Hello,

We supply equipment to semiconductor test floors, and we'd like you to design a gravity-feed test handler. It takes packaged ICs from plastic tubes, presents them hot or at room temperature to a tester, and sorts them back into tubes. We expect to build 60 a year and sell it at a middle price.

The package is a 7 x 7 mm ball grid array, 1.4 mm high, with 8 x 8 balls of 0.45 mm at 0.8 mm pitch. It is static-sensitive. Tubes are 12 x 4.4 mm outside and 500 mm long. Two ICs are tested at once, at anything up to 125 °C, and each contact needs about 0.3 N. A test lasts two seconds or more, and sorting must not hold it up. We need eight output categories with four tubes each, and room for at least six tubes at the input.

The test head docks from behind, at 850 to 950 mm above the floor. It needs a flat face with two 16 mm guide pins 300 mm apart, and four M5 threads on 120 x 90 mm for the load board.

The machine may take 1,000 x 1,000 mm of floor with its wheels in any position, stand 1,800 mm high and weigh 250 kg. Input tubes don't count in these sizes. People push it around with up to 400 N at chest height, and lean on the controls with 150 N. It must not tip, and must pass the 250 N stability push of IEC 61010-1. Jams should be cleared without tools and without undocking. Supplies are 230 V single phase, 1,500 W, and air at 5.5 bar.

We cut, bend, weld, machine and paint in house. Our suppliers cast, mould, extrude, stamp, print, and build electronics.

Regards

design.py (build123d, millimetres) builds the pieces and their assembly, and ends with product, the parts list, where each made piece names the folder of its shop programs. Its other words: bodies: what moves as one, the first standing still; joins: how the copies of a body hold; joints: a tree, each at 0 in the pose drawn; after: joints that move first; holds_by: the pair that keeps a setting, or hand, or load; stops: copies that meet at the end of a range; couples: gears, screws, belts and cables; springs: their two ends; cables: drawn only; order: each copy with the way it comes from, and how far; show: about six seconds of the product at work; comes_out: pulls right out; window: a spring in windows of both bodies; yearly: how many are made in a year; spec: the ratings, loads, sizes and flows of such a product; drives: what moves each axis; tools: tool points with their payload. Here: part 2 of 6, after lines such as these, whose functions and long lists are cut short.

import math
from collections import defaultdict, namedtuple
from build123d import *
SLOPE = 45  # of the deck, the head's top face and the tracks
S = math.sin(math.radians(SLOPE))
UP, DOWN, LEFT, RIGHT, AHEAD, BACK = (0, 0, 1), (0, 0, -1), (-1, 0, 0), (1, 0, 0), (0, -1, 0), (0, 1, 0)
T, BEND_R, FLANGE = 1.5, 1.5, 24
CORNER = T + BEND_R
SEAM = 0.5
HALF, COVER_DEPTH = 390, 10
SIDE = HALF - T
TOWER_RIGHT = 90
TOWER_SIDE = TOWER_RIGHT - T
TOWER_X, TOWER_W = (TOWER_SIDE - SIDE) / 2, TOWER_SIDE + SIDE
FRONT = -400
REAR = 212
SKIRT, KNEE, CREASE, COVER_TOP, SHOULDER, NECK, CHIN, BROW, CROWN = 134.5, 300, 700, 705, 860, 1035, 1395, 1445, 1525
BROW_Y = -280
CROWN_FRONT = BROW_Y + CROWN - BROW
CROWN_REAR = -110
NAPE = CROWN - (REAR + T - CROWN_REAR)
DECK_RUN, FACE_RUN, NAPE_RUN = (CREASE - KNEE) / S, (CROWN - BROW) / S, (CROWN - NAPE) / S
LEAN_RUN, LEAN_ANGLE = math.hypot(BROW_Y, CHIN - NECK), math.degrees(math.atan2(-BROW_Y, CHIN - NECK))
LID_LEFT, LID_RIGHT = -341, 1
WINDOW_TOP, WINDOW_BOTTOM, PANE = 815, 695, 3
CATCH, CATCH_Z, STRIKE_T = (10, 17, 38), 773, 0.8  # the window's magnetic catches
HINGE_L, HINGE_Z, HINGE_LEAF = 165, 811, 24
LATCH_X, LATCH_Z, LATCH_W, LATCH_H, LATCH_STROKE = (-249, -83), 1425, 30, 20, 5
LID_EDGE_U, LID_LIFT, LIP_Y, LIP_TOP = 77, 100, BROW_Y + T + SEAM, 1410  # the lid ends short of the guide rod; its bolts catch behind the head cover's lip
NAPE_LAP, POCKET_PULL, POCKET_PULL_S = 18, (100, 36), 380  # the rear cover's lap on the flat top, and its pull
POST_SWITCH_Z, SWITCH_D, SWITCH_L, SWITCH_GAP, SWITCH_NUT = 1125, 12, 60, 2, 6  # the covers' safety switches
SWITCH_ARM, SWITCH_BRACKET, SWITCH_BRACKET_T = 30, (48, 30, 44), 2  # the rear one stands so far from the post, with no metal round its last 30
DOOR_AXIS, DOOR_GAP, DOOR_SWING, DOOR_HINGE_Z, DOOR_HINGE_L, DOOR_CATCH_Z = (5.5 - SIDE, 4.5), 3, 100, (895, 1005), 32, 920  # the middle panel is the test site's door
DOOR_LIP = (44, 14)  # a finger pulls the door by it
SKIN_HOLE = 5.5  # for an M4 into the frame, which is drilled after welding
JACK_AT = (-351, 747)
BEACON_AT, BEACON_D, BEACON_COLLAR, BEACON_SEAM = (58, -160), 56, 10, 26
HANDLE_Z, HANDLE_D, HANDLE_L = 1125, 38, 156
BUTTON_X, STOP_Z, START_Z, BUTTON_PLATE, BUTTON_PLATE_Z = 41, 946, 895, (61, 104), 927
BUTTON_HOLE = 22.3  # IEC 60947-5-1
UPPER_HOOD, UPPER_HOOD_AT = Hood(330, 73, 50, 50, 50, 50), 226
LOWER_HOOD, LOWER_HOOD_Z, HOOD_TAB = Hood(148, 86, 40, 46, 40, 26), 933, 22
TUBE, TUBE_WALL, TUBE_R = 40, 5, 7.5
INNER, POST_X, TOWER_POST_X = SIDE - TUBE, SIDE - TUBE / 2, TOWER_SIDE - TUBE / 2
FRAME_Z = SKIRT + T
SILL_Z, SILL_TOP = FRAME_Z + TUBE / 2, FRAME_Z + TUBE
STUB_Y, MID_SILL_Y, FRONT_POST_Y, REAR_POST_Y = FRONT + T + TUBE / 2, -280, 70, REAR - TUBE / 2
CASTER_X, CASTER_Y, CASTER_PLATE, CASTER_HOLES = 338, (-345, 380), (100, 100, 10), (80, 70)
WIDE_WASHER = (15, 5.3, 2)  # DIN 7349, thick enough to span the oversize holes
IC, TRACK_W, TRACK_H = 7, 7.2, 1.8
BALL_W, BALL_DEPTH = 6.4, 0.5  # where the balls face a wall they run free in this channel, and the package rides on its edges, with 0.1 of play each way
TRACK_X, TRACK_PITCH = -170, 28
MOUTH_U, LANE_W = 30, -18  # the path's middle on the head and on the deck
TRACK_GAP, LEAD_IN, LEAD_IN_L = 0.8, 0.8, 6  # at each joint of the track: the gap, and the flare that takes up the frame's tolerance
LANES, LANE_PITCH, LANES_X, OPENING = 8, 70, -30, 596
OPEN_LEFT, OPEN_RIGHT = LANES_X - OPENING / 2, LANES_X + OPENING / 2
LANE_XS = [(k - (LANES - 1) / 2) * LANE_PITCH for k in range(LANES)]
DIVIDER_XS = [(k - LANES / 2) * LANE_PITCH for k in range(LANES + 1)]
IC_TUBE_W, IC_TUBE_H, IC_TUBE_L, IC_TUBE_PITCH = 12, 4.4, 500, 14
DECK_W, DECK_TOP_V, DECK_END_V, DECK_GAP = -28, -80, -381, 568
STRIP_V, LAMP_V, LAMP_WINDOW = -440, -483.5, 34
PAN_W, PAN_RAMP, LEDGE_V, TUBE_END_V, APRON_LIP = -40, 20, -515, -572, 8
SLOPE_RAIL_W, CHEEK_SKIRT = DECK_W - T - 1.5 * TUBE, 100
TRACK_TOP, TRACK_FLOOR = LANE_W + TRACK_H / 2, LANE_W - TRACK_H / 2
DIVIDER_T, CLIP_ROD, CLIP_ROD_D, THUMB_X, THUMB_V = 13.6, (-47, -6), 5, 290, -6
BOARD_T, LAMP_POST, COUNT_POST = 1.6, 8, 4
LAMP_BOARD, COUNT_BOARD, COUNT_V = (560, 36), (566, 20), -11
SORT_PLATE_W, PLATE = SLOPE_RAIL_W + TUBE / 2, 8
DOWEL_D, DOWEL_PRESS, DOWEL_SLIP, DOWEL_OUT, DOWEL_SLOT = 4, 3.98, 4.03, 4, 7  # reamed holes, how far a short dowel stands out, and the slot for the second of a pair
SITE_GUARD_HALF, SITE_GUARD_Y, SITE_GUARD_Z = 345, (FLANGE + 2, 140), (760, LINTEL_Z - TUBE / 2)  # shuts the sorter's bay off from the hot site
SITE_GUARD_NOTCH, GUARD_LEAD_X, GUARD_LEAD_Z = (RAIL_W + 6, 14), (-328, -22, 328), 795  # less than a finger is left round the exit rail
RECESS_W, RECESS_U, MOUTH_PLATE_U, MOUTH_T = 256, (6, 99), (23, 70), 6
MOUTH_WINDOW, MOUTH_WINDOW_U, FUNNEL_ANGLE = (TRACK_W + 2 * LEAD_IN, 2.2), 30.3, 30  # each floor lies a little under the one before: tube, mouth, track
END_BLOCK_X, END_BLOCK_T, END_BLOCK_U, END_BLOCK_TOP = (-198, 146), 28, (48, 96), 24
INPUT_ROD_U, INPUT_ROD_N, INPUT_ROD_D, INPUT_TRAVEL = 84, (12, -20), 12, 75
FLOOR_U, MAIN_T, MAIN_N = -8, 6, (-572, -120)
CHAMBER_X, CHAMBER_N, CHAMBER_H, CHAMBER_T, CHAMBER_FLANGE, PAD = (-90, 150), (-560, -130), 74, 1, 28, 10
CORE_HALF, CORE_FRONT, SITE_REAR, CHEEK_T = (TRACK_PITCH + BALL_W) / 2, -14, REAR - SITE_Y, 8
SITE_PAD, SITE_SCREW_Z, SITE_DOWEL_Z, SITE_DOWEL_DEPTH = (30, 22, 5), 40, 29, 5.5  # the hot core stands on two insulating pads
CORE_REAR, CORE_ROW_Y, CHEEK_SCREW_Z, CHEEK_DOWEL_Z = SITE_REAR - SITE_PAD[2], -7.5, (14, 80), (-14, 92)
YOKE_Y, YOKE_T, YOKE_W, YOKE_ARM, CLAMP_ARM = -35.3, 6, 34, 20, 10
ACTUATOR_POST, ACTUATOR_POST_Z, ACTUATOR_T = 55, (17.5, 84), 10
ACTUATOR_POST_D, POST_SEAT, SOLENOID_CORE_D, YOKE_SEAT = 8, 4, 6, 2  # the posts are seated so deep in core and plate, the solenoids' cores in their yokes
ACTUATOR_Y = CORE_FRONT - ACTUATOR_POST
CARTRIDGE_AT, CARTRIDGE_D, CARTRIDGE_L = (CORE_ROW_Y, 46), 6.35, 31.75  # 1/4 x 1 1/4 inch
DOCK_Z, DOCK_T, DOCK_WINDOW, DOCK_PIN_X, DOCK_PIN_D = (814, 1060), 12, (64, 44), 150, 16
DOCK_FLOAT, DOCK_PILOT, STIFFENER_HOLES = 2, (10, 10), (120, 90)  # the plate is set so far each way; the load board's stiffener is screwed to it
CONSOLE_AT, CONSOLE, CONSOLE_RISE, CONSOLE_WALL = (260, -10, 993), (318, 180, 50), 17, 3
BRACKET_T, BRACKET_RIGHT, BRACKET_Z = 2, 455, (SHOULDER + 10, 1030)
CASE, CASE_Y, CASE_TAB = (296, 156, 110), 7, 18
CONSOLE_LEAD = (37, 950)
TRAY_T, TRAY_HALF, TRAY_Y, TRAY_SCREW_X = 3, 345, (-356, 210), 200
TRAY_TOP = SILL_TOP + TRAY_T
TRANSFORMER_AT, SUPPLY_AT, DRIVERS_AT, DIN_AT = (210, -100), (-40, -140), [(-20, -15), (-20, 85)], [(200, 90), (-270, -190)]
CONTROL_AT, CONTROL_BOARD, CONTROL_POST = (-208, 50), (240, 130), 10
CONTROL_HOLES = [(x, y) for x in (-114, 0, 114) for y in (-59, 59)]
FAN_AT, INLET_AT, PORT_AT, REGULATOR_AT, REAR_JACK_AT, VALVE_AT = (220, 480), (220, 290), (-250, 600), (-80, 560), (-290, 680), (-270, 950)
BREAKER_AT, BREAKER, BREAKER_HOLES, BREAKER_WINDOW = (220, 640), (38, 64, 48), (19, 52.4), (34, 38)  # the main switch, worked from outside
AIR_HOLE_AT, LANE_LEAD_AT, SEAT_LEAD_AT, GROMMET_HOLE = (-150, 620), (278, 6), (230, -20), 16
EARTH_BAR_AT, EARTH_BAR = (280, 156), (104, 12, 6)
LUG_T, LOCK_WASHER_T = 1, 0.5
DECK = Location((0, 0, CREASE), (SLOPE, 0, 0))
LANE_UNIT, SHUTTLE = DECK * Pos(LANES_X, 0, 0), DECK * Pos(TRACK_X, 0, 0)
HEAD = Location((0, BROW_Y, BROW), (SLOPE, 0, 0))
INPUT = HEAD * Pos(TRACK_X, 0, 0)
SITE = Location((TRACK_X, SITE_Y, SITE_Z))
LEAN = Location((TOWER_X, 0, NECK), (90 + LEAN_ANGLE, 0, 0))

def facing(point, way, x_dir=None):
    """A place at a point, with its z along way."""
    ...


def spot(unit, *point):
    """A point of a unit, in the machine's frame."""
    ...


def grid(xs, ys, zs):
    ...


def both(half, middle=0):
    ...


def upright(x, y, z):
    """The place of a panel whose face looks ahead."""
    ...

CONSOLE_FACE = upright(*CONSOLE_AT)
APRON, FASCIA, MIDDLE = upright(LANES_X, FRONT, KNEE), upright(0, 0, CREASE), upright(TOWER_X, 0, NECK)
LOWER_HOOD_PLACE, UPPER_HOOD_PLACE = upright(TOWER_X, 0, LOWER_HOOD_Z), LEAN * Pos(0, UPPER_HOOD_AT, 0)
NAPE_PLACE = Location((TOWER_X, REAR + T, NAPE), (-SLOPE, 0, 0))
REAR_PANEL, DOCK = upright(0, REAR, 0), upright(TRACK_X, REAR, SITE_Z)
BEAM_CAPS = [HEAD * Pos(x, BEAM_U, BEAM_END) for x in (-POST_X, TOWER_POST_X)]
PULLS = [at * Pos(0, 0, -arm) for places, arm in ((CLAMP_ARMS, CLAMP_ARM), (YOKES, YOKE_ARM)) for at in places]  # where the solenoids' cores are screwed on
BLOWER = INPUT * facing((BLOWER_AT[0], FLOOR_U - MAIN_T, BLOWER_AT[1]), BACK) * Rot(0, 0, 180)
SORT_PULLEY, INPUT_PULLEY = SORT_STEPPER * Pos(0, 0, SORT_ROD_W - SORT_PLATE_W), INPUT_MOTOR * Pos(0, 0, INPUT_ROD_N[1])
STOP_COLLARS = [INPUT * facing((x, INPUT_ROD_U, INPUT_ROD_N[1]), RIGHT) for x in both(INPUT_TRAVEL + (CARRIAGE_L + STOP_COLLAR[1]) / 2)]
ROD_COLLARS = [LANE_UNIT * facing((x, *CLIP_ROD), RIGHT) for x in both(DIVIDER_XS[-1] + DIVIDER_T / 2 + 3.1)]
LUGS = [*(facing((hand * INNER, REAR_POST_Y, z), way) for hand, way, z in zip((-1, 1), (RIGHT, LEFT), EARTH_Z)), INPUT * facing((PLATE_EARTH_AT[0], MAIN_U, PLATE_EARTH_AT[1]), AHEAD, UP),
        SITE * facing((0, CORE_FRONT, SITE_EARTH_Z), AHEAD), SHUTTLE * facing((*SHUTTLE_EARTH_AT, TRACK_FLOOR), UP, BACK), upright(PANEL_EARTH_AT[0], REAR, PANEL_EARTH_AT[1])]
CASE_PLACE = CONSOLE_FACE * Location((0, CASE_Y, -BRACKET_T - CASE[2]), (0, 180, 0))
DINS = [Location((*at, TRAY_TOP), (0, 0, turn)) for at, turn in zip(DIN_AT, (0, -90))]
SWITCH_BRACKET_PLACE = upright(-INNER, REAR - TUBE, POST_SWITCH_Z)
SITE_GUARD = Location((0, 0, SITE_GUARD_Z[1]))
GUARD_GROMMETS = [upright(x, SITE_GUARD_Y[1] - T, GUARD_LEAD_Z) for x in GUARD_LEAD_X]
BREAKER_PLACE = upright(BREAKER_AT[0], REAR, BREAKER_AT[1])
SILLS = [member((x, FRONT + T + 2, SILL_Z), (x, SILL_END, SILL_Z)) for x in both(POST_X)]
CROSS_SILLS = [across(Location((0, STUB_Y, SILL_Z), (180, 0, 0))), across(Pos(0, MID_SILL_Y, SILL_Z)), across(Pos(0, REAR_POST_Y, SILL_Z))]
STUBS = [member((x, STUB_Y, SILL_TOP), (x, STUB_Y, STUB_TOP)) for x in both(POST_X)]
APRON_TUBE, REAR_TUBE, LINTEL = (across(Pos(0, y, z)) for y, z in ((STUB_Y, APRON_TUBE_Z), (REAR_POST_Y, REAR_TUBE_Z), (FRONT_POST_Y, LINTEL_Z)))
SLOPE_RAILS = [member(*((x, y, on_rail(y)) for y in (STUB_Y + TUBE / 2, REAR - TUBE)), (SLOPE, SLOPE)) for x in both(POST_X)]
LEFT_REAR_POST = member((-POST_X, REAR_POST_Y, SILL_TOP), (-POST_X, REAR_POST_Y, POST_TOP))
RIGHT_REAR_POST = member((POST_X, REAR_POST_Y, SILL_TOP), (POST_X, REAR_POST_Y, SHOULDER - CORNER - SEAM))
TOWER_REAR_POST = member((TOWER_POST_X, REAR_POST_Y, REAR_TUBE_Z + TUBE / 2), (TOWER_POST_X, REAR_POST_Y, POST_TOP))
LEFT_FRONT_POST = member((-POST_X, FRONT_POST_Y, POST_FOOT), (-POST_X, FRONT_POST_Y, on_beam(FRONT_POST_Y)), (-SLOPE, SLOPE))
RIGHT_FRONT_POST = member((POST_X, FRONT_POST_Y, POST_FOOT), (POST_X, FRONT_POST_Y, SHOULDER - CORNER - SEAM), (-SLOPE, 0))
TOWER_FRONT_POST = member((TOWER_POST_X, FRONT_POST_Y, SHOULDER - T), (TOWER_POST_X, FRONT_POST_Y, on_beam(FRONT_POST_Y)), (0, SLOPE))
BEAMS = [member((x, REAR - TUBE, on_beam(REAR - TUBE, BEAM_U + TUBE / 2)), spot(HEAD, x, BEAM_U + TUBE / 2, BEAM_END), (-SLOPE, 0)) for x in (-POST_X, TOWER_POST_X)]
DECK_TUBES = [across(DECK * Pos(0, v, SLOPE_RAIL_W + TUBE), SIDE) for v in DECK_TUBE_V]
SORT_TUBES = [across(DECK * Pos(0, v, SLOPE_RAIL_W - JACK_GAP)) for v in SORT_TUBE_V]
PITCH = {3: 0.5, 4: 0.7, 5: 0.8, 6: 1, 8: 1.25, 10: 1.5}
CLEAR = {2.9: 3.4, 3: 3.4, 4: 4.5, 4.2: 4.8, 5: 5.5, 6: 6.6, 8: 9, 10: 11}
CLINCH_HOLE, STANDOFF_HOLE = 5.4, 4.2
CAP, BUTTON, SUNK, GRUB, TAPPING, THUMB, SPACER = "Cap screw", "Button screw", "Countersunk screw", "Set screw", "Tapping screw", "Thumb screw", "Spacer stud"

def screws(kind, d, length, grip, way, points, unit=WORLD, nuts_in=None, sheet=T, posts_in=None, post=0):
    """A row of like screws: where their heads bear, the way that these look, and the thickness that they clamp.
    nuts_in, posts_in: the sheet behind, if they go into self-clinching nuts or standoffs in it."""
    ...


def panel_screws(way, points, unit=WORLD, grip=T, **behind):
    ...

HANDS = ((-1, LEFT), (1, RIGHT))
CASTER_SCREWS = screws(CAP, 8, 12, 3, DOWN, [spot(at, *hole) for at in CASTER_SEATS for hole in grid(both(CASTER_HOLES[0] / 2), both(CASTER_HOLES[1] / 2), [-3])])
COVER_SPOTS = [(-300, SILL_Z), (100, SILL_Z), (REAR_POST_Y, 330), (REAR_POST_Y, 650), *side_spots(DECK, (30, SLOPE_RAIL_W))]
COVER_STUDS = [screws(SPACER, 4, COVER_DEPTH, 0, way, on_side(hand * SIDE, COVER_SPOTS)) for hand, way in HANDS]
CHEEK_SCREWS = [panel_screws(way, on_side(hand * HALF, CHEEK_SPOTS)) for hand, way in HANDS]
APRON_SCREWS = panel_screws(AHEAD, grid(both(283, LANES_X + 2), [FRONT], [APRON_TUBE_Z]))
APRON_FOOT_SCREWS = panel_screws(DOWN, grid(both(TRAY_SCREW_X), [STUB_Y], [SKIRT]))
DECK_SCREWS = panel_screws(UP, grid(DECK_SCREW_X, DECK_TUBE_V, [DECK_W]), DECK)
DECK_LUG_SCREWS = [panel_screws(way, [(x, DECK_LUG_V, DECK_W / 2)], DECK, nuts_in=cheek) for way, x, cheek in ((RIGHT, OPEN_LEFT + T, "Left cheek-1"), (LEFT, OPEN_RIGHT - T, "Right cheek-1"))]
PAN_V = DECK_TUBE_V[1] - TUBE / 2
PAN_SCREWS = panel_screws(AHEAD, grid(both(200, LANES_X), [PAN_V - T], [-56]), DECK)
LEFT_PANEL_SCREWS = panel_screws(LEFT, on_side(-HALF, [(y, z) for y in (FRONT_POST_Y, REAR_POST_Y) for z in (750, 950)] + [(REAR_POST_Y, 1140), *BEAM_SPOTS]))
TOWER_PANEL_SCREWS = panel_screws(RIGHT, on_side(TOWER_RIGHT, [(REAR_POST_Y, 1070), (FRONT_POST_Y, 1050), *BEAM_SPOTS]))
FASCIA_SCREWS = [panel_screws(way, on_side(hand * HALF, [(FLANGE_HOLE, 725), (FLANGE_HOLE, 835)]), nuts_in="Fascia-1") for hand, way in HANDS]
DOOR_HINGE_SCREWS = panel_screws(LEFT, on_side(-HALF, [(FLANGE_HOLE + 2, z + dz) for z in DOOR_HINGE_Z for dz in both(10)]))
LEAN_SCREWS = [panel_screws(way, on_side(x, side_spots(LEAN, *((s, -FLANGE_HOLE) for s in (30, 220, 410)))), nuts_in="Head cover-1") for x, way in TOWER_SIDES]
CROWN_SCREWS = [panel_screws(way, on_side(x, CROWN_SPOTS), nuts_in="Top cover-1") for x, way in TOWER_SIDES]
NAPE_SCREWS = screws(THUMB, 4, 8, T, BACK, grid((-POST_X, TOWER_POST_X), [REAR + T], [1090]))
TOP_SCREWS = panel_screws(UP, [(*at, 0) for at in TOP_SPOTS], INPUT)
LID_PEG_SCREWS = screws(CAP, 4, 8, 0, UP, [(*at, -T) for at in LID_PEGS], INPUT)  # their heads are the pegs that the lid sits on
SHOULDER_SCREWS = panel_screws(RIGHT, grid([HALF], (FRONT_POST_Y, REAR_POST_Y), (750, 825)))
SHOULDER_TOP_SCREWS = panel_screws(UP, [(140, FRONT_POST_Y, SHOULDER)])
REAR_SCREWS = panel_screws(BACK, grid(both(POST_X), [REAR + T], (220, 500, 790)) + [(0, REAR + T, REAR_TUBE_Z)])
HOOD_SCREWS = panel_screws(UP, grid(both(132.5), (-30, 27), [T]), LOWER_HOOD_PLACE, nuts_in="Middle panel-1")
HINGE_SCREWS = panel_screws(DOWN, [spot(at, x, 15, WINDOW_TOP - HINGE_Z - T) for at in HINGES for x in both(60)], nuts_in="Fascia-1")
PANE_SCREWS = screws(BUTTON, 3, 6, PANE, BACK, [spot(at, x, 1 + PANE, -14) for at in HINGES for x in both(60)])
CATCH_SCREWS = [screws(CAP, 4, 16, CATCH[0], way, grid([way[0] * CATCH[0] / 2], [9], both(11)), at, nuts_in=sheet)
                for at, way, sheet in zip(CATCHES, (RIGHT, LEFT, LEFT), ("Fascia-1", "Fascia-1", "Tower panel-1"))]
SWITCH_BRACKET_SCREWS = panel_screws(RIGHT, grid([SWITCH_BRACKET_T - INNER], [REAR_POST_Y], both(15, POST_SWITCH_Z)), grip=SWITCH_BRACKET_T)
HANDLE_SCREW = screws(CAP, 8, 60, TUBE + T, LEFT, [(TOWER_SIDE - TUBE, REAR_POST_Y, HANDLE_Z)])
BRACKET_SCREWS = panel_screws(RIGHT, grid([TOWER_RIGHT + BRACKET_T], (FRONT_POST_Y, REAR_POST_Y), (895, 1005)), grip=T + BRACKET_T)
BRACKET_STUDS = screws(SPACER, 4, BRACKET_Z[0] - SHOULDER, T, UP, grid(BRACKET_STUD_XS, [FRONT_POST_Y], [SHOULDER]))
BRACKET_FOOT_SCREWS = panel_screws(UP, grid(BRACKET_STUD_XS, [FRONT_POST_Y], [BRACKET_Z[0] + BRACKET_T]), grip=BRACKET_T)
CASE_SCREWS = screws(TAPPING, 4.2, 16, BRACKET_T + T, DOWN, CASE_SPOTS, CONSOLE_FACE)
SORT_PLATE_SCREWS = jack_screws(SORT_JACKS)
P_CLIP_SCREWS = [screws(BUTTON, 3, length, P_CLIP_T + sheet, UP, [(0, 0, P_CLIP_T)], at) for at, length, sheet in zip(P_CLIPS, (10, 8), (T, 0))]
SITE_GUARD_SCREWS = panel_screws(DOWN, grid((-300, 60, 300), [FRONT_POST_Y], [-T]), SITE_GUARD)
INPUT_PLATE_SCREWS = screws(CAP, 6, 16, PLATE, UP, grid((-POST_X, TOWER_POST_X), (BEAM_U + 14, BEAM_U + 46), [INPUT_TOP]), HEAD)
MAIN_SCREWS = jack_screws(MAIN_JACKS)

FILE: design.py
CHAMBER_SCREWS = screws(THUMB, 4, 8, CHAMBER_T, BACK, grid((CHAMBER_X[0] - 18, CHAMBER_X[1] + 18), [FLOOR_U + CHAMBER_T], [sum(CHAMBER_N) / 2]), INPUT)

CORE_SCREWS = [screws(THUMB, 4, 16, CHEEK_T, way, grid([hand * (CORE_HALF + CHEEK_T)], [CORE_ROW_Y], CHEEK_SCREW_Z), SITE) for hand, way in HANDS]
CHEEK_DOWELS = [SITE * facing((hand * CORE_HALF, CORE_ROW_Y, z), way) for hand, way in HANDS for z in CHEEK_DOWEL_Z]
ACTUATOR_POSTS = [SITE * facing((0, CORE_FRONT, z), AHEAD) for z in ACTUATOR_POST_Z]
ACTUATOR_SCREWS = screws(CAP, 4, 80, ACTUATOR_T + ACTUATOR_POST + POST_SEAT, AHEAD, grid([0], [ACTUATOR_Y - ACTUATOR_T], ACTUATOR_POST_Z), SITE)
YOKE_SCREWS = screws(BUTTON, 3, 10, YOKE_T - YOKE_SEAT, BACK, [spot(at, 0, YOKE_T, 0) for at in PULLS])
CARTRIDGE_SCREW = screws(GRUB, 3, 3, 0, AHEAD, [(0, CORE_ROW_Y - (CARTRIDGE_D - 0.05) / 2 - 3, CARTRIDGE_AT[1])], SITE)
SITE_SCREWS = screws(BUTTON, 4, 25, DOCK_T + SITE_PAD[2], BACK, grid([0], [SITE_REAR + DOCK_T], both(SITE_SCREW_Z)), SITE)
SITE_DOWELS = [SITE * facing((0, CORE_REAR, z), BACK) for z in both(SITE_DOWEL_Z)]
SOCKET_SCREWS = screws(CAP, 3, 12, 7, BACK, grid([0], [CORE_REAR + 7], both(11)), SITE)
DOCK_SCREWS = screws(BUTTON, 5, 20, DOCK_T + WIDE_WASHER[2], BACK, grid((-POST_X, TOWER_POST_X), [REAR + DOCK_T + WIDE_WASHER[2]], (840, 1035)))
DOCK_PIN_SCREWS = screws(CAP, 5, 16, DOCK_T - DOCK_PILOT[1] + WIDE_WASHER[2], UP, grid(both(DOCK_PIN_X), [0], [WIDE_WASHER[2]]), DOCK)
VALVE_SCREWS = screws(CAP, 3, 25, 18, AHEAD, grid(both(12, VALVE_AT[0]), [REAR - 18], [VALVE_AT[1]]))

TRAY_SCREWS = panel_screws(UP, grid(both(TRAY_SCREW_X), (MID_SILL_Y, REAR_POST_Y), [TRAY_TOP]), grip=TRAY_T)
TRANSFORMER_BOLT = screws(CAP, 8, 20, TRAY_T, DOWN, [(*TRANSFORMER_AT, SILL_TOP)])
SUPPLY_SCREWS = screws(BUTTON, 4, 8, TRAY_T, DOWN, grid(both(75, SUPPLY_AT[0]), both(25, SUPPLY_AT[1]), [SILL_TOP]))
DRIVER_SCREWS = panel_screws(UP, [(x + dx, y, TRAY_TOP + 3) for x, y in DRIVERS_AT for dx in both(56)], grip=3, nuts_in="Electronics tray-1", sheet=TRAY_T)
DIN_SCREWS = panel_screws(UP, [spot(at, x, 0, 1) for at in DINS for x in both(120)], grip=1, nuts_in="Electronics tray-1", sheet=TRAY_T)
EARTH_BAR_SCREWS = screws(CAP, 4, 12, EARTH_BAR[2], UP, grid(both(45, EARTH_BAR_AT[0]), [EARTH_BAR_AT[1]], [TRAY_TOP + EARTH_BAR[2]]), nuts_in="Electronics tray-1", sheet=TRAY_T)
CONTROL_SCREWS = screws(BUTTON, 3, 6, BOARD_T, UP, [(CONTROL_AT[0] + x, CONTROL_AT[1] + y, SILL_TOP + CONTROL_POST + BOARD_T) for x, y in CONTROL_HOLES], posts_in="Electronics tray-1", post=CONTROL_POST)
FAN_SCREWS = panel_screws(BACK, grid(both(52.5, FAN_AT[0]), [REAR + T], both(52.5, FAN_AT[1])))
INLET_SCREWS = panel_screws(BACK, grid(both(24, INLET_AT[0]), [REAR + T + 3], [INLET_AT[1]]), grip=3, nuts_in="Rear panel-1")
BREAKER_SCREWS = screws(BUTTON, 3, 6, T, DOWN, grid(*(both(pitch / 2) for pitch in BREAKER_HOLES), [-T]), BREAKER_PLACE)
PORT_SCREWS = screws(BUTTON, 3, 6, T, BACK, grid(both(23.5, PORT_AT[0]), [REAR + T], [PORT_AT[1]]))
REGULATOR_SCREWS = panel_screws(AHEAD, grid(both(14, REGULATOR_AT[0]), [REAR], [REGULATOR_AT[1]]))
EARTH_SCREWS = [panel_screws(UP, [(0, 0, LUG_T + LOCK_WASHER_T)], at, grip=LUG_T + LOCK_WASHER_T) for at in LUGS[:5]]
PANEL_EARTH_SCREW = panel_screws(DOWN, [(0, 0, -T)], LUGS[5], grip=T + LUG_T + LOCK_WASHER_T)


def set_screws(d, length, shaft, z, places):
    """One in each hub, along its y, with its tip that far from the axis."""
    return [screws(GRUB, d, length, 0, BACK, [(0, shaft + length, z)], at) for at in places]


SORT_PULLEY_SCREW, INPUT_PULLEY_SCREW, IMPELLER_SCREW = set_screws(4, 6, 3.5, -11, [SORT_PULLEY]), set_screws(3, 5, 2, -8.5, [INPUT_PULLEY]), set_screws(3, 5, 2.5, 31, [BLOWER])
STOP_COLLAR_SCREWS, ROD_COLLAR_SCREWS = set_screws(6, 6, INPUT_ROD_D / 2, 0, STOP_COLLARS), set_screws(3, 3, CLIP_ROD_D / 2, 0, ROD_COLLARS)
SKIN_SCREWS = [*CHEEK_SCREWS, APRON_SCREWS, APRON_FOOT_SCREWS, DECK_SCREWS, PAN_SCREWS, LEFT_PANEL_SCREWS, TOWER_PANEL_SCREWS, NAPE_SCREWS,
               SHOULDER_SCREWS, SHOULDER_TOP_SCREWS, REAR_SCREWS, BRACKET_SCREWS, BRACKET_STUDS, TRAY_SCREWS, SITE_GUARD_SCREWS]
FRAME_SCREWS = [*SKIN_SCREWS, *COVER_STUDS, SORT_PLATE_SCREWS, MAIN_SCREWS, DOCK_SCREWS, SWITCH_BRACKET_SCREWS, *EARTH_SCREWS[:2], P_CLIP_SCREWS[0]]


# ---------------------------------------------------------------- features
LOW, HIGH = (Align.CENTER, Align.CENTER, Align.MIN), (Align.CENTER, Align.CENTER, Align.MAX)
CUT = Mode.SUBTRACT


def block(xs, ys, zs, mode=Mode.ADD):
    """A box between these limits."""
    with Locations(tuple(sum(limits) / 2 for limits in (xs, ys, zs))):
        Box(*(abs(b - a) for a, b in (xs, ys, zs)), mode=mode)


def rounds(d, z0, z1, places=((0, 0),), mode=Mode.ADD):
    """Cylinders from z0 to z1 at these places."""
    with Locations(*[(at if isinstance(at, Location) else Pos(*at)) * Pos(0, 0, min(z0, z1)) for at in places]):
        Cylinder(d / 2, abs(z1 - z0), align=LOW, mode=mode)


def bores(d, depth, places, lead_in=0.5, far_end=False):
    """Holes down from these places, each with a chamfered mouth."""
    rounds(d, 0, -depth, places, CUT)
    with Locations(*places, *[at * Location((0, 0, -depth), (180, 0, 0)) for at in places if far_end]):
        Cone(d / 2, d / 2 + lead_in, lead_in, align=HIGH, mode=CUT)


def prism(plane, outline, depth, corner=0, mode=Mode.ADD):
    """An outline on a plane, extruded along its normal."""
    with BuildSketch(plane) as sketch:
        Polygon(*outline, align=None)
        if corner:
            fillet(sketch.vertices(), corner)
    extrude(sketch.sketch, depth, dir=plane.z_dir, mode=mode)


def pads(plane, shapes, depth, corner=0, mode=Mode.ADD, taper=0):
    """Rectangles (x, y, width, height) on a plane, extruded along its normal."""
    with BuildSketch(plane) as sketch:
        for size in dict.fromkeys(shape[2:] for shape in shapes):
            with Locations(*[shape[:2] for shape in shapes if shape[2:] == size]):
                RectangleRounded(*size, corner) if corner else Rectangle(*size)
    extrude(sketch.sketch, depth, dir=plane.z_dir, taper=taper, mode=mode)


def turned(profile):
    """A body of revolution about z, from (radius, z) points."""
    with BuildSketch(Plane.XZ) as sketch:
        Polygon(*profile, align=None)
    revolve(sketch.sketch, Axis.Z)


def lead_ins(places, width=TRACK_W, depth=TRACK_H, flare=LEAD_IN, walls=(LEAD_IN_L, LEAD_IN_L), bottom=LEAD_IN_L):
    """Flares the mouths of grooves, so that a joint in the track shows the IC no edge. At each place x runs in, and z out of the groove.
    walls, bottom: how far in the flares reach, at -y and +y, and in the groove's bottom."""
    def flank(run, offset, hand):
        return [(-run, hand * (offset + 2 * flare)), (run, hand * offset), *[(LEAD_IN_L, hand * offset)] * (run < LEAD_IN_L)]

    with BuildPart(mode=Mode.PRIVATE) as funnel:
        prism(Plane.XY, flank(walls[0], width / 2, -1) + flank(walls[1], width / 2, 1)[::-1], -depth - 3 * flare)
        prism(Plane.XZ.offset(-width / 2 - 3 * flare), [*flank(bottom, depth, -1), (LEAD_IN_L, 0), (-bottom, 0)], width + 6 * flare, mode=Mode.INTERSECT)
    with Locations(*places):
        add(funnel.part, mode=CUT)


def ball_channels(xs, vs):
    """In the floors of tracks that lie on the deck's slope, with their mouths at the upper end.
    A mouth has no ledges: its walls centre the IC first, and only then do the ledges rise under its edges."""
    pads(Plane.XY.offset(TRACK_FLOOR), [(x, sum(vs) / 2, BALL_W, vs[1] - vs[0]) for x in xs], -BALL_DEPTH, mode=CUT)
    lead_ins([facing((x, vs[1], TRACK_TOP), UP, AHEAD) for x in xs], depth=TRACK_H + BALL_DEPTH)
    foot = vs[1] - LEAD_IN_L
    with BuildPart(mode=Mode.PRIVATE) as ramp:
        prism(Plane.YZ.offset(-TRACK_W / 2), [(foot, TRACK_FLOOR), (foot, TRACK_FLOOR - BALL_DEPTH), (foot - LEAD_IN_L, TRACK_FLOOR)], TRACK_W)
    with Locations(*[(x, 0) for x in xs]):
        add(ramp.part, mode=CUT)


def funnelled_windows(wall, shapes, corner, t, flare):
    """Windows through a plate, each with a funnel at its mouth."""
    windows(wall, shapes, corner, t)
    pads(wall, [(x, y, w + 2 * flare, h + 2 * flare) for x, y, w, h in shapes], -flare / math.tan(math.radians(FUNNEL_ANGLE)), corner + flare, CUT, FUNNEL_ANGLE)


def dowel_slot(plane, depth, size=(DOWEL_SLOT, DOWEL_SLIP)):
    """For the second dowel of a pair: it is free along the plane's x."""
    with BuildSketch(plane) as slot:
        SlotOverall(*size)
    extrude(slot.sketch, -depth, dir=plane.z_dir, mode=CUT)


def rectangle(xs, ys):
    return [(xs[0], ys[0]), (xs[1], ys[0]), (xs[1], ys[1]), (xs[0], ys[1])]


def seen(rows, at):
    """The screws' places in the coordinates of the piece that stands at this place."""
    return [at.inverse() * place for row in rows for place in row.places]


def clearance(at, *rows, d=None):
    for row in rows:
        rounds(d or (SKIN_HOLE if row in SKIN_SCREWS else CLEAR[row.d]), 0.1, -row.grip - 0.1, seen([row], at), CUT)
        if row.kind == SUNK:
            with Locations(*seen([row], at)):
                Cone(CLEAR[row.d] / 2, 1.14 * row.d, 1.14 * row.d - CLEAR[row.d] / 2, align=HIGH, mode=CUT)


def tapped(at, *rows, through=0):
    """Tapped holes, through that thickness, or blind with the tap drill running on under the thread."""
    for row in rows:
        depth = through or math.ceil(2 * (row.length - row.grip + 1.5 * PITCH[row.d])) / 2
        rounds(row.d, -row.grip, -row.grip - depth, seen([row], at), CUT)
        if not through:
            rounds(round(row.d - PITCH[row.d], 1), -row.grip, -row.grip - depth - 2 * PITCH[row.d], seen([row], at), CUT)


def clinched(at, *rows, t=T):
    for row in rows:
        rounds(CLINCH_HOLE, -row.grip, -row.grip - t, seen([row], at), CUT)


def standoff_holes(at, row, post, t):
    rounds(STANDOFF_HOLE, -row.grip - post, -row.grip - post + t, seen([row], at), CUT)


def setback(angle, t=T, r=BEND_R):
    """From a fold's corner line back to where its radius starts."""
    return (r + t * (angle > 0)) * math.tan(math.radians(abs(angle) / 2))


def fold(wall, a, b, angle, height, ends=(0, 0), mitres=(0, 0), relief=False, t=T, r=BEND_R):
    """Folds a flange onto a wall, to the left of the corner line from a to b, and gives the flange's plane.
    A wall's metal lies under its plane, and a positive angle folds that way. ends: how far the flange stops short of a and b."""
    a, b = Vector(wall.from_local_coords(a)), Vector(wall.from_local_coords(b))
    edge, length, back = Plane(origin=a, x_dir=b - a, z_dir=wall.z_dir), (b - a).length, setback(angle, t, r)
    x0, x1 = ends[0], length - ends[1]
    prism(edge, rectangle((0, length), (-back, 0)), -t, mode=CUT)
    if relief:
        for gap in ((0, x0), (x1, length)):
            prism(edge, rectangle(gap, (-back - t, 0)), -t, mode=CUT)
    with BuildSketch(Plane(origin=edge.from_local_coords((0, -back, 0)), x_dir=edge.x_dir, z_dir=-edge.y_dir)) as section:
        Polygon(*rectangle((x0, x1), (-t, 0)), align=None)
    centre = edge.from_local_coords((0, -back, -r - t if angle > 0 else r))
    revolve(section.sketch, Axis(centre, edge.x_dir * (-1 if angle > 0 else 1)), abs(angle))
    flange = Plane(edge.location * Rot(-angle, 0, 0))
    slants = [(height - back) * math.tan(math.radians(m)) for m in mitres]
    prism(flange, [(x0, back), (x1, back), (x1 - slants[1], height), (x0 + slants[0], height)], -t)
    return flange


def slots(wall, middle, size, pitch, count, t=T):
    """A field of vent slots."""
    with BuildSketch(wall) as field:
        with Locations(middle), GridLocations(*pitch, *count):
            SlotOverall(*size)
    extrude(field.sketch, -t, dir=wall.z_dir, mode=CUT)


def windows(wall, shapes, corner=1, t=T):
    pads(wall, shapes, -t, corner, CUT)


# ---------------------------------------------------------------- frame
def frame_tube(copies, extra=()):
    """A sawn tube, tapped for the screws that meet any of its copies."""
    _, length, mitres = copies[0]
    with BuildPart() as tube:
        with BuildSketch(Plane.YZ.offset(-TUBE)):
            RectangleRounded(TUBE, TUBE, TUBE_R)
            RectangleRounded(TUBE - 2 * TUBE_WALL, TUBE - 2 * TUBE_WALL, TUBE_R - TUBE_WALL, mode=CUT)
        extrude(amount=length + 2 * TUBE)
        for x, mitre, keep in zip((0, length), mitres, (Keep.TOP, Keep.BOTTOM)):
            split(bisect_by=Plane(origin=(x, 0, 0), z_dir=(1, -math.tan(math.radians(mitre)), 0)), keep=keep)
        holes = {}
        for copy in copies:
            for row in FRAME_SCREWS:
                for at in seen([row], copy.place):
                    x, y, z = spot(at, 0, 0, -row.grip)
                    if 0 < x < length and abs(max(abs(y), abs(z)) - TUBE / 2) < 0.1 and min(abs(y), abs(z)) < TUBE / 2 - TUBE_R:
                        holes[round(x), round(y), round(z)] = row.d, at * Pos(0, 0, -row.grip)
        for d, at in holes.values():
            rounds(d, 0, -2 * TUBE_WALL, [at], CUT)
        clearance(copies[0].place, *extra)
    return tube.part


def make_sill():
    return frame_tube(SILLS)


def make_cross_sill():
    return frame_tube(CROSS_SILLS)


def make_stub():
    return frame_tube(STUBS)


def make_apron_tube():
    return frame_tube([APRON_TUBE])


def make_rear_tube():
    return frame_tube([REAR_TUBE])


def make_lintel():
    return frame_tube([LINTEL])


def make_slope_rail():
    return frame_tube(SLOPE_RAILS)


def make_left_rear_post():
    return frame_tube([LEFT_REAR_POST])


def make_right_rear_post():
    return frame_tube([RIGHT_REAR_POST])


def make_tower_rear_post():
    return frame_tube([TOWER_REAR_POST], [HANDLE_SCREW])


def make_left_front_post():
    return frame_tube([LEFT_FRONT_POST])


def make_right_front_post():
    return frame_tube([RIGHT_FRONT_POST])


def make_tower_front_post():
    return frame_tube([TOWER_FRONT_POST])


def make_head_beam():
    return frame_tube(BEAMS)


def make_deck_tube():
    return frame_tube(DECK_TUBES)


def make_sorter_tube():
    return frame_tube(SORT_TUBES)

def make_caster_plate():
    with BuildPart() as plate:
        with BuildSketch():
            RectangleRounded(*CASTER_PLATE[:2], 6)
            with GridLocations(*CASTER_HOLES, 2, 2):
                Circle(CASTER_SCREWS.d / 2, mode=CUT)
        extrude(amount=CASTER_PLATE[2])
    return plate.part


def make_beam_cap():
    with BuildPart() as cap:
        prism(Plane.XY, rectangle(both(TUBE / 2), (0, 56)), PLATE, 4)
        tapped(BEAM_CAPS[0], INPUT_PLATE_SCREWS, through=PLATE)
    return cap.part


# ---------------------------------------------------------------- skin of the base
HALF_BEND = setback(SLOPE) + SEAM  # where a side flange stops short of a 45 degree crease


def make_left_side_cover():
    """A shallow pan; x runs to the front, y up."""
    outline = [(-FRONT, SKIRT), (-REAR - T, SKIRT), (-REAR - T, COVER_TOP), (CREASE - COVER_TOP, COVER_TOP), (-FRONT, KNEE)]
    insets = [CORNER + 0.2] * 3 + [HALF_BEND] * 2
    with BuildPart() as cover:
        prism(Plane.XY, outline, -T)
        for k in range(5):
            fold(Plane.XY, outline[k], outline[(k + 1) % 5], 90, COVER_DEPTH, (insets[k], insets[(k + 1) % 5]))
        rounds(SKIN_HOLE, 0, -T, [(-y, z) for y, z in COVER_SPOTS], CUT)
    return cover.part


def make_right_side_cover():
    with BuildPart() as cover:
        add(mirror(make_left_side_cover(), Plane.YZ, mode=Mode.PRIVATE))
    return cover.part


def cheek(hand, width):
    """The slope and the front beside the deck, with a deep skirt outside and a short wall inside."""
    at = DECK * Pos(hand * (HALF - width / 2), 0, 0)
    half, drop, mitre = width / 2, KNEE - SKIRT, SLOPE / 2
    heights = (CHEEK_SKIRT, -DECK_W)[::-hand]
    with BuildPart() as panel:
        prism(Plane.XY, rectangle(both(half), (-DECK_RUN, 0)), -T)
        front = fold(Plane.XY, (half, -DECK_RUN), (-half, -DECK_RUN), SLOPE, drop, (CORNER, CORNER))
        fold(Plane.XY, (-half, -DECK_RUN), (-half, 0), 90, heights[0], (HALF_BEND, 0), (mitre, 0))
        fold(Plane.XY, (half, 0), (half, -DECK_RUN), 90, heights[1], (0, HALF_BEND), (0, mitre))
        if hand < 0:
            fold(front, (width, drop), (width, 0), 90, 35, (0, HALF_BEND), (0, mitre))
        else:
            fold(front, (0, 0), (0, drop), 90, 35, (HALF_BEND, 0), (mitre, 0))
        inner = (SEAM, CORNER) if hand < 0 else (width - CORNER, width - SEAM)
        prism(front, rectangle(inner, (HALF_BEND + 1, drop)), -T)
        clearance(at, CHEEK_SCREWS[hand > 0])
        clinched(at, DECK_LUG_SCREWS[hand > 0])
    return panel.part


def make_left_cheek():
    return cheek(-1, HALF + OPEN_LEFT)


def make_right_cheek():
    return cheek(1, HALF - OPEN_RIGHT)


def make_apron():
    """The front and the strip with the eight lane windows."""
    half, drop, run = OPENING / 2 - SEAM, KNEE - SKIRT, DECK_RUN + STRIP_V
    with BuildPart() as apron:
        prism(Plane.XY, rectangle(both(half), (-drop, 0)), -T)
        strip = fold(Plane.XY, (-half, 0), (half, 0), SLOPE, run)
        fold(strip, (0, run), (2 * half, run), 90, APRON_LIP)
        fold(Plane.XY, (260, -drop), (-200, -drop), 90, 35, (2, 2), relief=True)
        windows(strip, [(half + x, DECK_RUN + LAMP_V, LAMP_WINDOW, LAMP_WINDOW) for x in LANE_XS])
        clearance(APRON, APRON_SCREWS, APRON_FOOT_SCREWS)
    return apron.part


def make_lane_window():
    """One smoked strip behind all eight windows."""
    with BuildPart() as strip:
        with BuildSketch():
            RectangleRounded(LAMP_BOARD[0], LAMP_WINDOW + 16, 3)
        extrude(amount=-2)
    return strip.part


def make_deck():
    at = LANE_UNIT * Pos(0, 0, DECK_W)
    half, gap, end = OPENING / 2 - T, DECK_GAP / 2, STRIP_V + 2
    with BuildPart() as deck:
        prism(Plane.XY, [(-half, end), (-gap, end), (-gap, DECK_END_V), (gap, DECK_END_V), (gap, end), (half, end), (half, DECK_TOP_V), (-half, DECK_TOP_V)], -T)
        fold(Plane.XY, (-half, end), (-half, DECK_TOP_V), -90, FLANGE, (0, CORNER + 1))
        fold(Plane.XY, (half, DECK_TOP_V), (half, end), -90, FLANGE, (CORNER + 1, 0))
        fold(Plane.XY, (-half, DECK_TOP_V), (half, DECK_TOP_V), 90, 15, (CORNER, CORNER))
        clearance(at, DECK_SCREWS, *DECK_LUG_SCREWS)
    return deck.part


def make_tube_pan():
    """The dark floor under the deck's gap. A tube that is pushed in nose down rides up its ramp, onto the ledge that carries the tubes' ends."""
    at = LANE_UNIT * Pos(0, 0, PAN_W)
    half, rise, ledge_run = OPENING / 2 - 8, LANE_W - IC_TUBE_H / 2 - PAN_W, LEDGE_V - TUBE_END_V
    foot, ramp_run = LEDGE_V + rise / math.tan(math.radians(PAN_RAMP)), rise / math.sin(math.radians(PAN_RAMP))
    with BuildPart() as pan:
        prism(Plane.XY, rectangle(both(half), (foot, PAN_V)), -T)
        fold(Plane.XY, (-half, PAN_V), (half, PAN_V), 90, 26)
        ramp = fold(Plane.XY, (half, foot), (-half, foot), -PAN_RAMP, ramp_run)
        ledge = fold(ramp, (0, ramp_run), (2 * half, ramp_run), PAN_RAMP, ledge_run)
        fold(ledge, (0, ledge_run), (2 * half, ledge_run), -90, 7)  # stops tubes up to 504 long
        windows(Plane.XY, [(x, -415, 3, 70) for x in DIVIDER_XS[1:-1]])
        clearance(at, PAN_SCREWS)
    return pan.part


def make_fascia():
    high, head = SHOULDER - T - CREASE, WINDOW_TOP - CREASE
    with BuildPart() as fascia:
        prism(Plane.XY, [(-SIDE, 0.2), (OPEN_LEFT, 0.2), (OPEN_LEFT, head), (OPEN_RIGHT, head), (OPEN_RIGHT, 0.2), (SIDE, 0.2), (SIDE, high), (-SIDE, high)], -T)
        fold(Plane.XY, (-SIDE, 0), (-SIDE, high), 90, FLANGE, (0.2, CORNER + 0.2))
        fold(Plane.XY, (SIDE, high), (SIDE, 0), 90, FLANGE, (CORNER + 0.2, 0.2))
        fold(Plane.XY, (-SIDE, high), (SIDE, high), 90, FLANGE, (CORNER + 0.2, CORNER + 0.2))
        fold(Plane.XY, (OPEN_RIGHT, head), (OPEN_LEFT, head), 90, FLANGE, (2, 2), relief=True)  # carries the hinges
        low, top = both(CATCH[2] / 2 + 2, CATCH_Z - CREASE)
        for a, b in (((OPEN_RIGHT, low), (OPEN_RIGHT, top)), ((OPEN_LEFT, top), (OPEN_LEFT, low))):
            fold(Plane.XY, a, b, 90, FLANGE, (2, 2), relief=True)  # carry the window's catches
        rounds(8.2, 0, -T, [(JACK_AT[0], JACK_AT[1] - CREASE)], CUT)
        clinched(FASCIA, *FASCIA_SCREWS, HINGE_SCREWS, *CATCH_SCREWS[:2])
    return fascia.part


PANE_PLACE = upright(LANES_X, 1, HINGE_Z)


def make_sorter_window():
    """Comes down to less than a finger over the lanes; its corners clear the thumb screws."""
    foot, notch = WINDOW_BOTTOM - HINGE_Z, THUMB_X - 11
    half = [(notch, foot), (notch, foot + 10), (OPENING / 2 - 1, foot + 10), (OPENING / 2 - 1, -4)]
    with BuildPart() as pane:
        prism(Plane.XY, half + [(-x, y) for x, y in half[::-1]], -PANE, 3)
        clearance(PANE_PLACE, PANE_SCREWS, d=4)  # room for the acrylic to swell
    return pane.part


def make_strike():
    with BuildPart() as strike:
        pads(Plane.XY, [(0, 0, CATCH[0] - 2, CATCH[2] - 2)], STRIKE_T, 1)
    return strike.part


def make_site_guard():
    """Roof and rear wall of the sorter's bay: only the exit rail and three leads pass it."""
    (front, rear), (foot, top), half = SITE_GUARD_Y, SITE_GUARD_Z, SITE_GUARD_HALF
    (left, right), notch = both(SITE_GUARD_NOTCH[0] / 2, TRACK_X), rear - SITE_GUARD_NOTCH[1]
    with BuildPart() as guard:
        prism(Plane.XY, [(-half, front), (half, front), (half, rear), (right, rear), (right, notch), (left, notch), (left, rear), (-half, rear)], -T)
        for a, b in ((-half, left), (right, half)):
            fold(Plane.XY, (a, rear), (b, rear), 90, top - foot)
        rounds(GROMMET_HOLE, 0, -T, [SITE_GUARD.inverse() * at for at in GUARD_GROMMETS], CUT)
        clearance(SITE_GUARD, SITE_GUARD_SCREWS, P_CLIP_SCREWS[0])
    return guard.part


SHOULDER_PLACE = Location((HALF, 0, SHOULDER))


def make_shoulder_cover():
    with BuildPart() as cover:
        prism(Plane.XY, rectangle((TOWER_RIGHT + SEAM - HALF, 0), (0, REAR + T)), -T)
        fold(Plane.XY, (0, REAR + T), (0, 0), 90, SHOULDER - CREASE - 1)
        clearance(SHOULDER_PLACE, SHOULDER_SCREWS, SHOULDER_TOP_SCREWS, BRACKET_STUDS, FASCIA_SCREWS[1])
    return cover.part


def make_rear_panel():
    """Carries the fan, the mains inlet and main switch, the tester's port and the air set."""
    step, top, dock = TOWER_RIGHT + SEAM, SHOULDER - CORNER - SEAM, DOCK_Z[0] - DOCK_FLOAT - SEAM
    foot = [(INNER - 1, FRAME_Z + 1), (INNER - 1, SILL_TOP + 1), (SIDE, SILL_TOP + 1)]  # round the sills
    with BuildPart() as panel:
        prism(Plane.XY, [*((-x, z) for x, z in foot[::-1]), *foot, (SIDE, top), (step, top), (step, dock), (-SIDE, dock)], -T)
        slots(Plane.XY, FAN_AT, (44, 5), (48, 9), (2, 10))
        slots(Plane.XY, (-200, 300), (44, 5), (48, 9), (4, 8))
        windows(Plane.XY, [(*INLET_AT, 33, 26), (*PORT_AT, 40, 11), (*BREAKER_AT, *BREAKER_WINDOW)])
        rounds(8.2, 0, -T, [REAR_JACK_AT], CUT)
        rounds(GROMMET_HOLE, 0, -T, [AIR_HOLE_AT], CUT)
        clearance(REAR_PANEL, REAR_SCREWS, FAN_SCREWS, BREAKER_SCREWS, PORT_SCREWS, REGULATOR_SCREWS, PANEL_EARTH_SCREW)
        clinched(REAR_PANEL, INLET_SCREWS)
    return panel.part


# ---------------------------------------------------------------- skin of the tower and head
def side_panel(foot):
    prism(Plane.XY, [(0, foot), (REAR + T, foot), (REAR + T, NAPE), (CROWN_REAR, CROWN), (CROWN_FRONT, CROWN), (BROW_Y, BROW), (BROW_Y, CHIN), (0, NECK)], -T)


LEFT_PANEL, TOWER_PANEL = facing((-SIDE, 0, 0), RIGHT), facing((TOWER_RIGHT, 0, 0), RIGHT)


def make_left_panel():
    with BuildPart() as panel:
        side_panel(CREASE + 1)
        clearance(LEFT_PANEL, LEFT_PANEL_SCREWS, DOOR_HINGE_SCREWS, *(rows[0] for rows in (FASCIA_SCREWS, LEAN_SCREWS, CROWN_SCREWS)))
    return panel.part


def make_tower_panel():
    with BuildPart() as panel:
        side_panel(SHOULDER - 1)
        rounds(GROMMET_HOLE, 0, -T, [CONSOLE_LEAD], CUT)
        clearance(TOWER_PANEL, TOWER_PANEL_SCREWS, BRACKET_SCREWS, HANDLE_SCREW, LEAN_SCREWS[1], CROWN_SCREWS[1])
        clinched(TOWER_PANEL, CATCH_SCREWS[2])
    return panel.part


def make_middle_panel():
    """The door to the test site: with it open, a hand on either side of the actuators takes off a cheek."""
    left, right, top, foot = DOOR_GAP - TOWER_W / 2, TOWER_W / 2 - 1.5, -1, SHOULDER - NECK - SEAM
    lip, lip_root = right - DOOR_LIP[0], foot + 4
    with BuildPart() as panel:
        prism(Plane.XY, [(left, foot), (lip, foot), (lip, lip_root), (right, lip_root), (right, top), (left, top)], -T)
        fold(Plane.XY, (left, top), (right, top), 90, FLANGE)
        fold(Plane.XY, (lip, foot), (left, foot), 90, FLANGE)
        prism(Plane.XY, rectangle((lip, lip + 2), (foot, lip_root + 3)), -T, mode=CUT)  # bend relief
        fold(Plane.XY, (right, lip_root), (lip + 2, lip_root), -SLOPE, DOOR_LIP[1])
        windows(Plane.XY, [(0, LOWER_HOOD_Z - NECK + 12, LOWER_HOOD.width, 110)], 6)  # lets the site's warm air out by the hood
        rounds(BUTTON_HOLE, 0, -T, [(BUTTON_X - TOWER_X, z - NECK) for z in (STOP_Z, START_Z)], CUT)
        clinched(MIDDLE, HOOD_SCREWS)
    return panel.part


def make_button_plate():
    with BuildPart() as plate:
        with BuildSketch():
            RectangleRounded(*BUTTON_PLATE, 2)
            with Locations(*[(0, z - BUTTON_PLATE_Z) for z in (STOP_Z, START_Z)]):
                Circle(BUTTON_HOLE / 2, mode=CUT)
        extrude(amount=T)
    return plate.part


def make_head_cover():
    """Its upper edge turns up behind the band: the lip that the lid's bolts catch."""
    half, run = TOWER_W / 2, LEAN_RUN * LIP_Y / BROW_Y
    with BuildPart() as cover:
        prism(Plane.XY, rectangle(both(half), (0, run)), -T)
        fold(Plane.XY, (-half, 0), (-half, run), 90, FLANGE, (0, 2), (0, 40))
        fold(Plane.XY, (half, run), (half, 0), 90, FLANGE, (2, 0), (40, 0))
        fold(Plane.XY, (-half, run), (half, run), LEAN_ANGLE, LIP_TOP - spot(LEAN, 0, run, 0)[2], (CORNER + 1,) * 2)
        windows(Plane.XY, [(0, UPPER_HOOD_AT + 5, UPPER_HOOD.width, 120)], 6)  # the blower's motor stands through it
        clinched(LEAN, *LEAN_SCREWS)
    return cover.part


def hood(size, vents, tabs=0):
    """A flat top, four facets, and a three-cornered gusset folded from each end of the long facets. vents: the slots of the upper and the lower facet."""
    x, y, depth = size.width / 2, size.high / 2, size.depth
    top = Plane.XY.offset(depth)
    prism(top, rectangle(both(x), both(y)), -T)
    for a, b, run, vent in (((-x, y), (x, y), size.top, vents[0]), ((x, -y), (-x, -y), size.bottom, vents[1])):
        slope, slant = math.atan2(depth, run), math.hypot(depth, run)
        reach = slant - T / math.tan(slope)
        facet = fold(top, a, b, math.degrees(slope), reach, (1.8, 1.8))
        prism(facet, rectangle((0, 2 * x), (5, reach)), -T)
        along, off = depth * depth / slant, math.hypot(size.side, depth * run / slant)
        angle = math.degrees(math.atan2(depth * run / slant, size.side))
        tip, heel, back = math.atan2(off, along), math.atan2(off, slant - along), setback(angle)
        ends = (max(back / math.tan(tip) + 1.4 / math.sin(tip), 5), max(back / math.tan(heel) + 1.4 / math.sin(heel), slant - reach))
        slants = ((along - 1.2 - ends[0] + 1.4) / (off - 2 - back), 1 / math.tan(heel))
        height = back + (slant - sum(ends) - 1) / sum(slants)
        mitres = tuple(math.degrees(math.atan(k)) for k in slants)
        fold(facet, (0, 0), (0, slant), angle, height, ends, mitres)
        fold(facet, (2 * x, slant), (2 * x, 0), angle, height, ends[::-1], mitres[::-1])
        if vent:
            slots(facet, (x, reach / 2 + 1), *vent)
    for a, b in (((x, y), (x, -y)), ((-x, -y), (-x, y))):
        slope = math.atan2(depth, size.side)
        reach = (depth - T) / math.sin(slope) if tabs else math.hypot(depth, size.side) - T / math.tan(slope)
        facet = fold(top, a, b, math.degrees(slope), reach, (1.8, 1.8))
        if tabs:
            fold(facet, (0, reach), (2 * y, reach), -math.degrees(slope), tabs, (1.8, 1.8))


def make_upper_hood():
    with BuildPart() as cover:
        hood(UPPER_HOOD, [((30, 4), (37, 8.5), (7, 7)), None])
    return cover.part


def make_lower_hood():
    with BuildPart() as cover:
        hood(LOWER_HOOD, [((26, 3.5), (36, 7), (3, rows)) for rows in (5, 4)], HOOD_TAB)
        clearance(LOWER_HOOD_PLACE, HOOD_SCREWS)
    return cover.part


def input_windows():
    """The recess over the mouth plate, and the end blocks' ways through the head's top face."""
    blocks = [(TRACK_X + x, sum(END_BLOCK_U) / 2, END_BLOCK_T + 1, END_BLOCK_U[1] - END_BLOCK_U[0] + 1) for x in END_BLOCK_X]
    windows(Plane.XY, [(TRACK_X, sum(RECESS_U) / 2, RECESS_W, RECESS_U[1] - RECESS_U[0]), *blocks])


def make_top_cover():
    """The head's flat top, and its top face and band round the lid."""
    left, right, edge = LID_LEFT - SEAM, LID_RIGHT + SEAM, LID_EDGE_U + SEAM
    drop, run, clear = BROW - CHIN, CROWN_REAR - CROWN_FRONT - 4, HALF_BEND + 1
    with BuildPart() as cover:
        prism(Plane.XY, [(-SIDE, 0), (left, 0), (left, edge), (right, edge), (right, 0), (TOWER_SIDE, 0), (TOWER_SIDE, FACE_RUN), (-SIDE, FACE_RUN)], -T)
        band = fold(Plane.XY, (left, 0), (-SIDE, 0), SLOPE, drop, (0, CORNER))
        fold(band, (left + SIDE, drop), (left + SIDE, 0), 90, FLANGE, (3, clear))
        band = fold(Plane.XY, (TOWER_SIDE, 0), (right, 0), SLOPE, drop, (CORNER, 0))
        fold(band, (0, 0), (0, drop), 90, FLANGE, (clear, 3))
        top = fold(Plane.XY, (-SIDE, FACE_RUN), (TOWER_SIDE, FACE_RUN), SLOPE, run, (CORNER, CORNER))
        fold(top, (0, 0), (0, run), 90, FLANGE, (clear, FLANGE))
        fold(top, (TOWER_W, run), (TOWER_W, 0), 90, FLANGE, (FLANGE, clear))
        input_windows()
        rounds(BUTTON_HOLE, 0, -T, [HEAD.inverse() * Pos(*BEACON_AT, CROWN)], CUT)
        clearance(HEAD, TOP_SCREWS)
        clinched(HEAD, *CROWN_SCREWS)
    return cover.part


def make_input_lid():
    """It lifts off its three pegs, round the banks, once both bolts are pushed up."""
    with BuildPart() as lid:
        prism(Plane.XY, rectangle((LID_LEFT, LID_RIGHT), (0, LID_EDGE_U)), -T)
        band = fold(Plane.XY, (LID_RIGHT, 0), (LID_LEFT, 0), SLOPE, BROW - CHIN)
        input_windows()
        windows(band, [(LID_RIGHT - x, BROW - LATCH_Z, LATCH_W + 0.2, LATCH_H + 0.2) for x in LATCH_X])
        rounds(CAP_HEAD[4][0] + 0.3, 0, T, seen([LID_PEG_SCREWS], HEAD), CUT)
    return lid.part


def make_rear_cover():
    """The head's rear slope. It laps over the flat top, and lifts off once its two thumb screws are out."""
    half, run, drop = TOWER_W / 2 - SEAM, NAPE_RUN + T / S, NAPE - DOCK_Z[1] - DOCK_FLOAT - SEAM
    with BuildPart() as cover:
        prism(Plane.XY, rectangle(both(half), (-run, 0)), -T)
        rear = fold(Plane.XY, (-half, 0), (half, 0), SLOPE, drop, (CORNER, CORNER))
        prism(rear, rectangle((0, 2 * half), (HALF_BEND + 1, drop)), -T)
        fold(Plane.XY, (half, -run), (-half, -run), SLOPE, NAPE_LAP, (CORNER, CORNER))
        fold(Plane.XY, (-half, -run), (-half, 0), 90, FLANGE, (HALF_BEND + 1, HALF_BEND + 1), (SLOPE, SLOPE))
        fold(Plane.XY, (half, 0), (half, -run), 90, FLANGE, (HALF_BEND + 1, HALF_BEND + 1), (SLOPE, SLOPE))
        windows(Plane.XY, [(0, POCKET_PULL_S - NAPE_RUN, *POCKET_PULL)], 3)
        clearance(NAPE_PLACE, NAPE_SCREWS)
    return cover.part


def make_switch_bracket():
    """Holds the rear cover's switch, between two nuts, away from the post's steel."""
    t, (reach, foot, high) = SWITCH_BRACKET_T, SWITCH_BRACKET
    with BuildPart() as bracket:
        prism(Plane.XY, rectangle((0, reach), both(high / 2)), -t)
        fold(Plane.XY, (0, -high / 2), (0, high / 2), 90, foot, t=t, r=t)
        rounds(SWITCH_D + 0.5, 0, -t, [(SWITCH_ARM, 0)], CUT)
        clearance(SWITCH_BRACKET_PLACE, SWITCH_BRACKET_SCREWS)
    return bracket.part


HANDLE = facing((TOWER_RIGHT, REAR_POST_Y, HANDLE_Z), RIGHT)


def make_push_handle():
    radius = HANDLE_D / 2
    with BuildPart() as handle:
        turned([(0, 0), (radius - 0.5, 0), (radius, 0.5), (radius, HANDLE_L - 3), (radius - 3, HANDLE_L), (0, HANDLE_L)])
        tapped(HANDLE, HANDLE_SCREW)
    return handle.part


# ---------------------------------------------------------------- console
def make_console_bracket():
    """The plate behind the console; its left flange is screwed to the tower, its foot to the shoulder."""
    t = dict(t=BRACKET_T, r=BRACKET_T)
    left, right, half = TOWER_RIGHT - CONSOLE_AT[0], BRACKET_RIGHT - CONSOLE_AT[0], CONSOLE[0] / 2 - 2
    foot, edge, top = BRACKET_Z[0] - CONSOLE_AT[2], BRACKET_Z[1] - CONSOLE_AT[2], CONSOLE[1] / 2 + CONSOLE_RISE - 2
    gap = 2 * BRACKET_T + 0.2
    with BuildPart() as bracket:
        prism(Plane.XY, [(left, foot), (right, foot), (right, edge), (half, edge), (half, top), (-half, top), (-half, edge), (left, edge)], -BRACKET_T)
        arm = fold(Plane.XY, (left, foot), (left, edge), 90, REAR - CONSOLE_AT[1], (gap, 0), **t)
        fold(Plane.XY, (right, edge), (right, foot), 90, 30, (0, gap), **t)
        fold(Plane.XY, (right, foot), (left, foot), 90, 100, (gap, gap), (40, 0), **t)
        windows(Plane.XY, [(0, CASE_Y, CASE[0] - 16, CASE[1] - 16)], 6, BRACKET_T)
        rounds(GROMMET_HOLE + 8, 0, -BRACKET_T, [arm.location * Pos(CONSOLE_LEAD[1] - BRACKET_Z[0], CONSOLE_LEAD[0] - CONSOLE_AT[1])], CUT)
        rounds(10, -CATCH[0] - T, -CATCH[0] - T - BRACKET_T, seen(CATCH_SCREWS[2:], CONSOLE_FACE), CUT)  # round the nuts of the door's switch
        clearance(CONSOLE_FACE, BRACKET_SCREWS, BRACKET_FOOT_SCREWS, CASE_SCREWS)
    return bracket.part


def make_console_case():
    """The box over the monitor's tube."""
    x, y, depth = CASE[0] / 2, CASE[1] / 2, CASE[2]
    gap = (CORNER + 0.2,) * 2
    with BuildPart() as case:
        prism(Plane.XY, rectangle(both(x), both(y)), -T)
        for a, b in (((-x, y), (x, y)), ((x, -y), (-x, -y))):
            wall = fold(Plane.XY, a, b, 90, depth - T, gap)
            fold(wall, (0, depth - T), (2 * x, depth - T), -90, CASE_TAB, gap)
        for a, b in (((x, y), (x, -y)), ((-x, -y), (-x, y))):
            fold(Plane.XY, a, b, 90, depth - SEAM, gap)
        slots(Plane.XY, (0, 30), (40, 4), (46, 9), (4, 5))
        rounds(GROMMET_HOLE, 0, T, [CASE_PLACE.inverse() * facing((CONSOLE_AT[0] - x, *CONSOLE_LEAD), RIGHT)], CUT)
        clearance(CASE_PLACE, CASE_SCREWS)
    return case.part
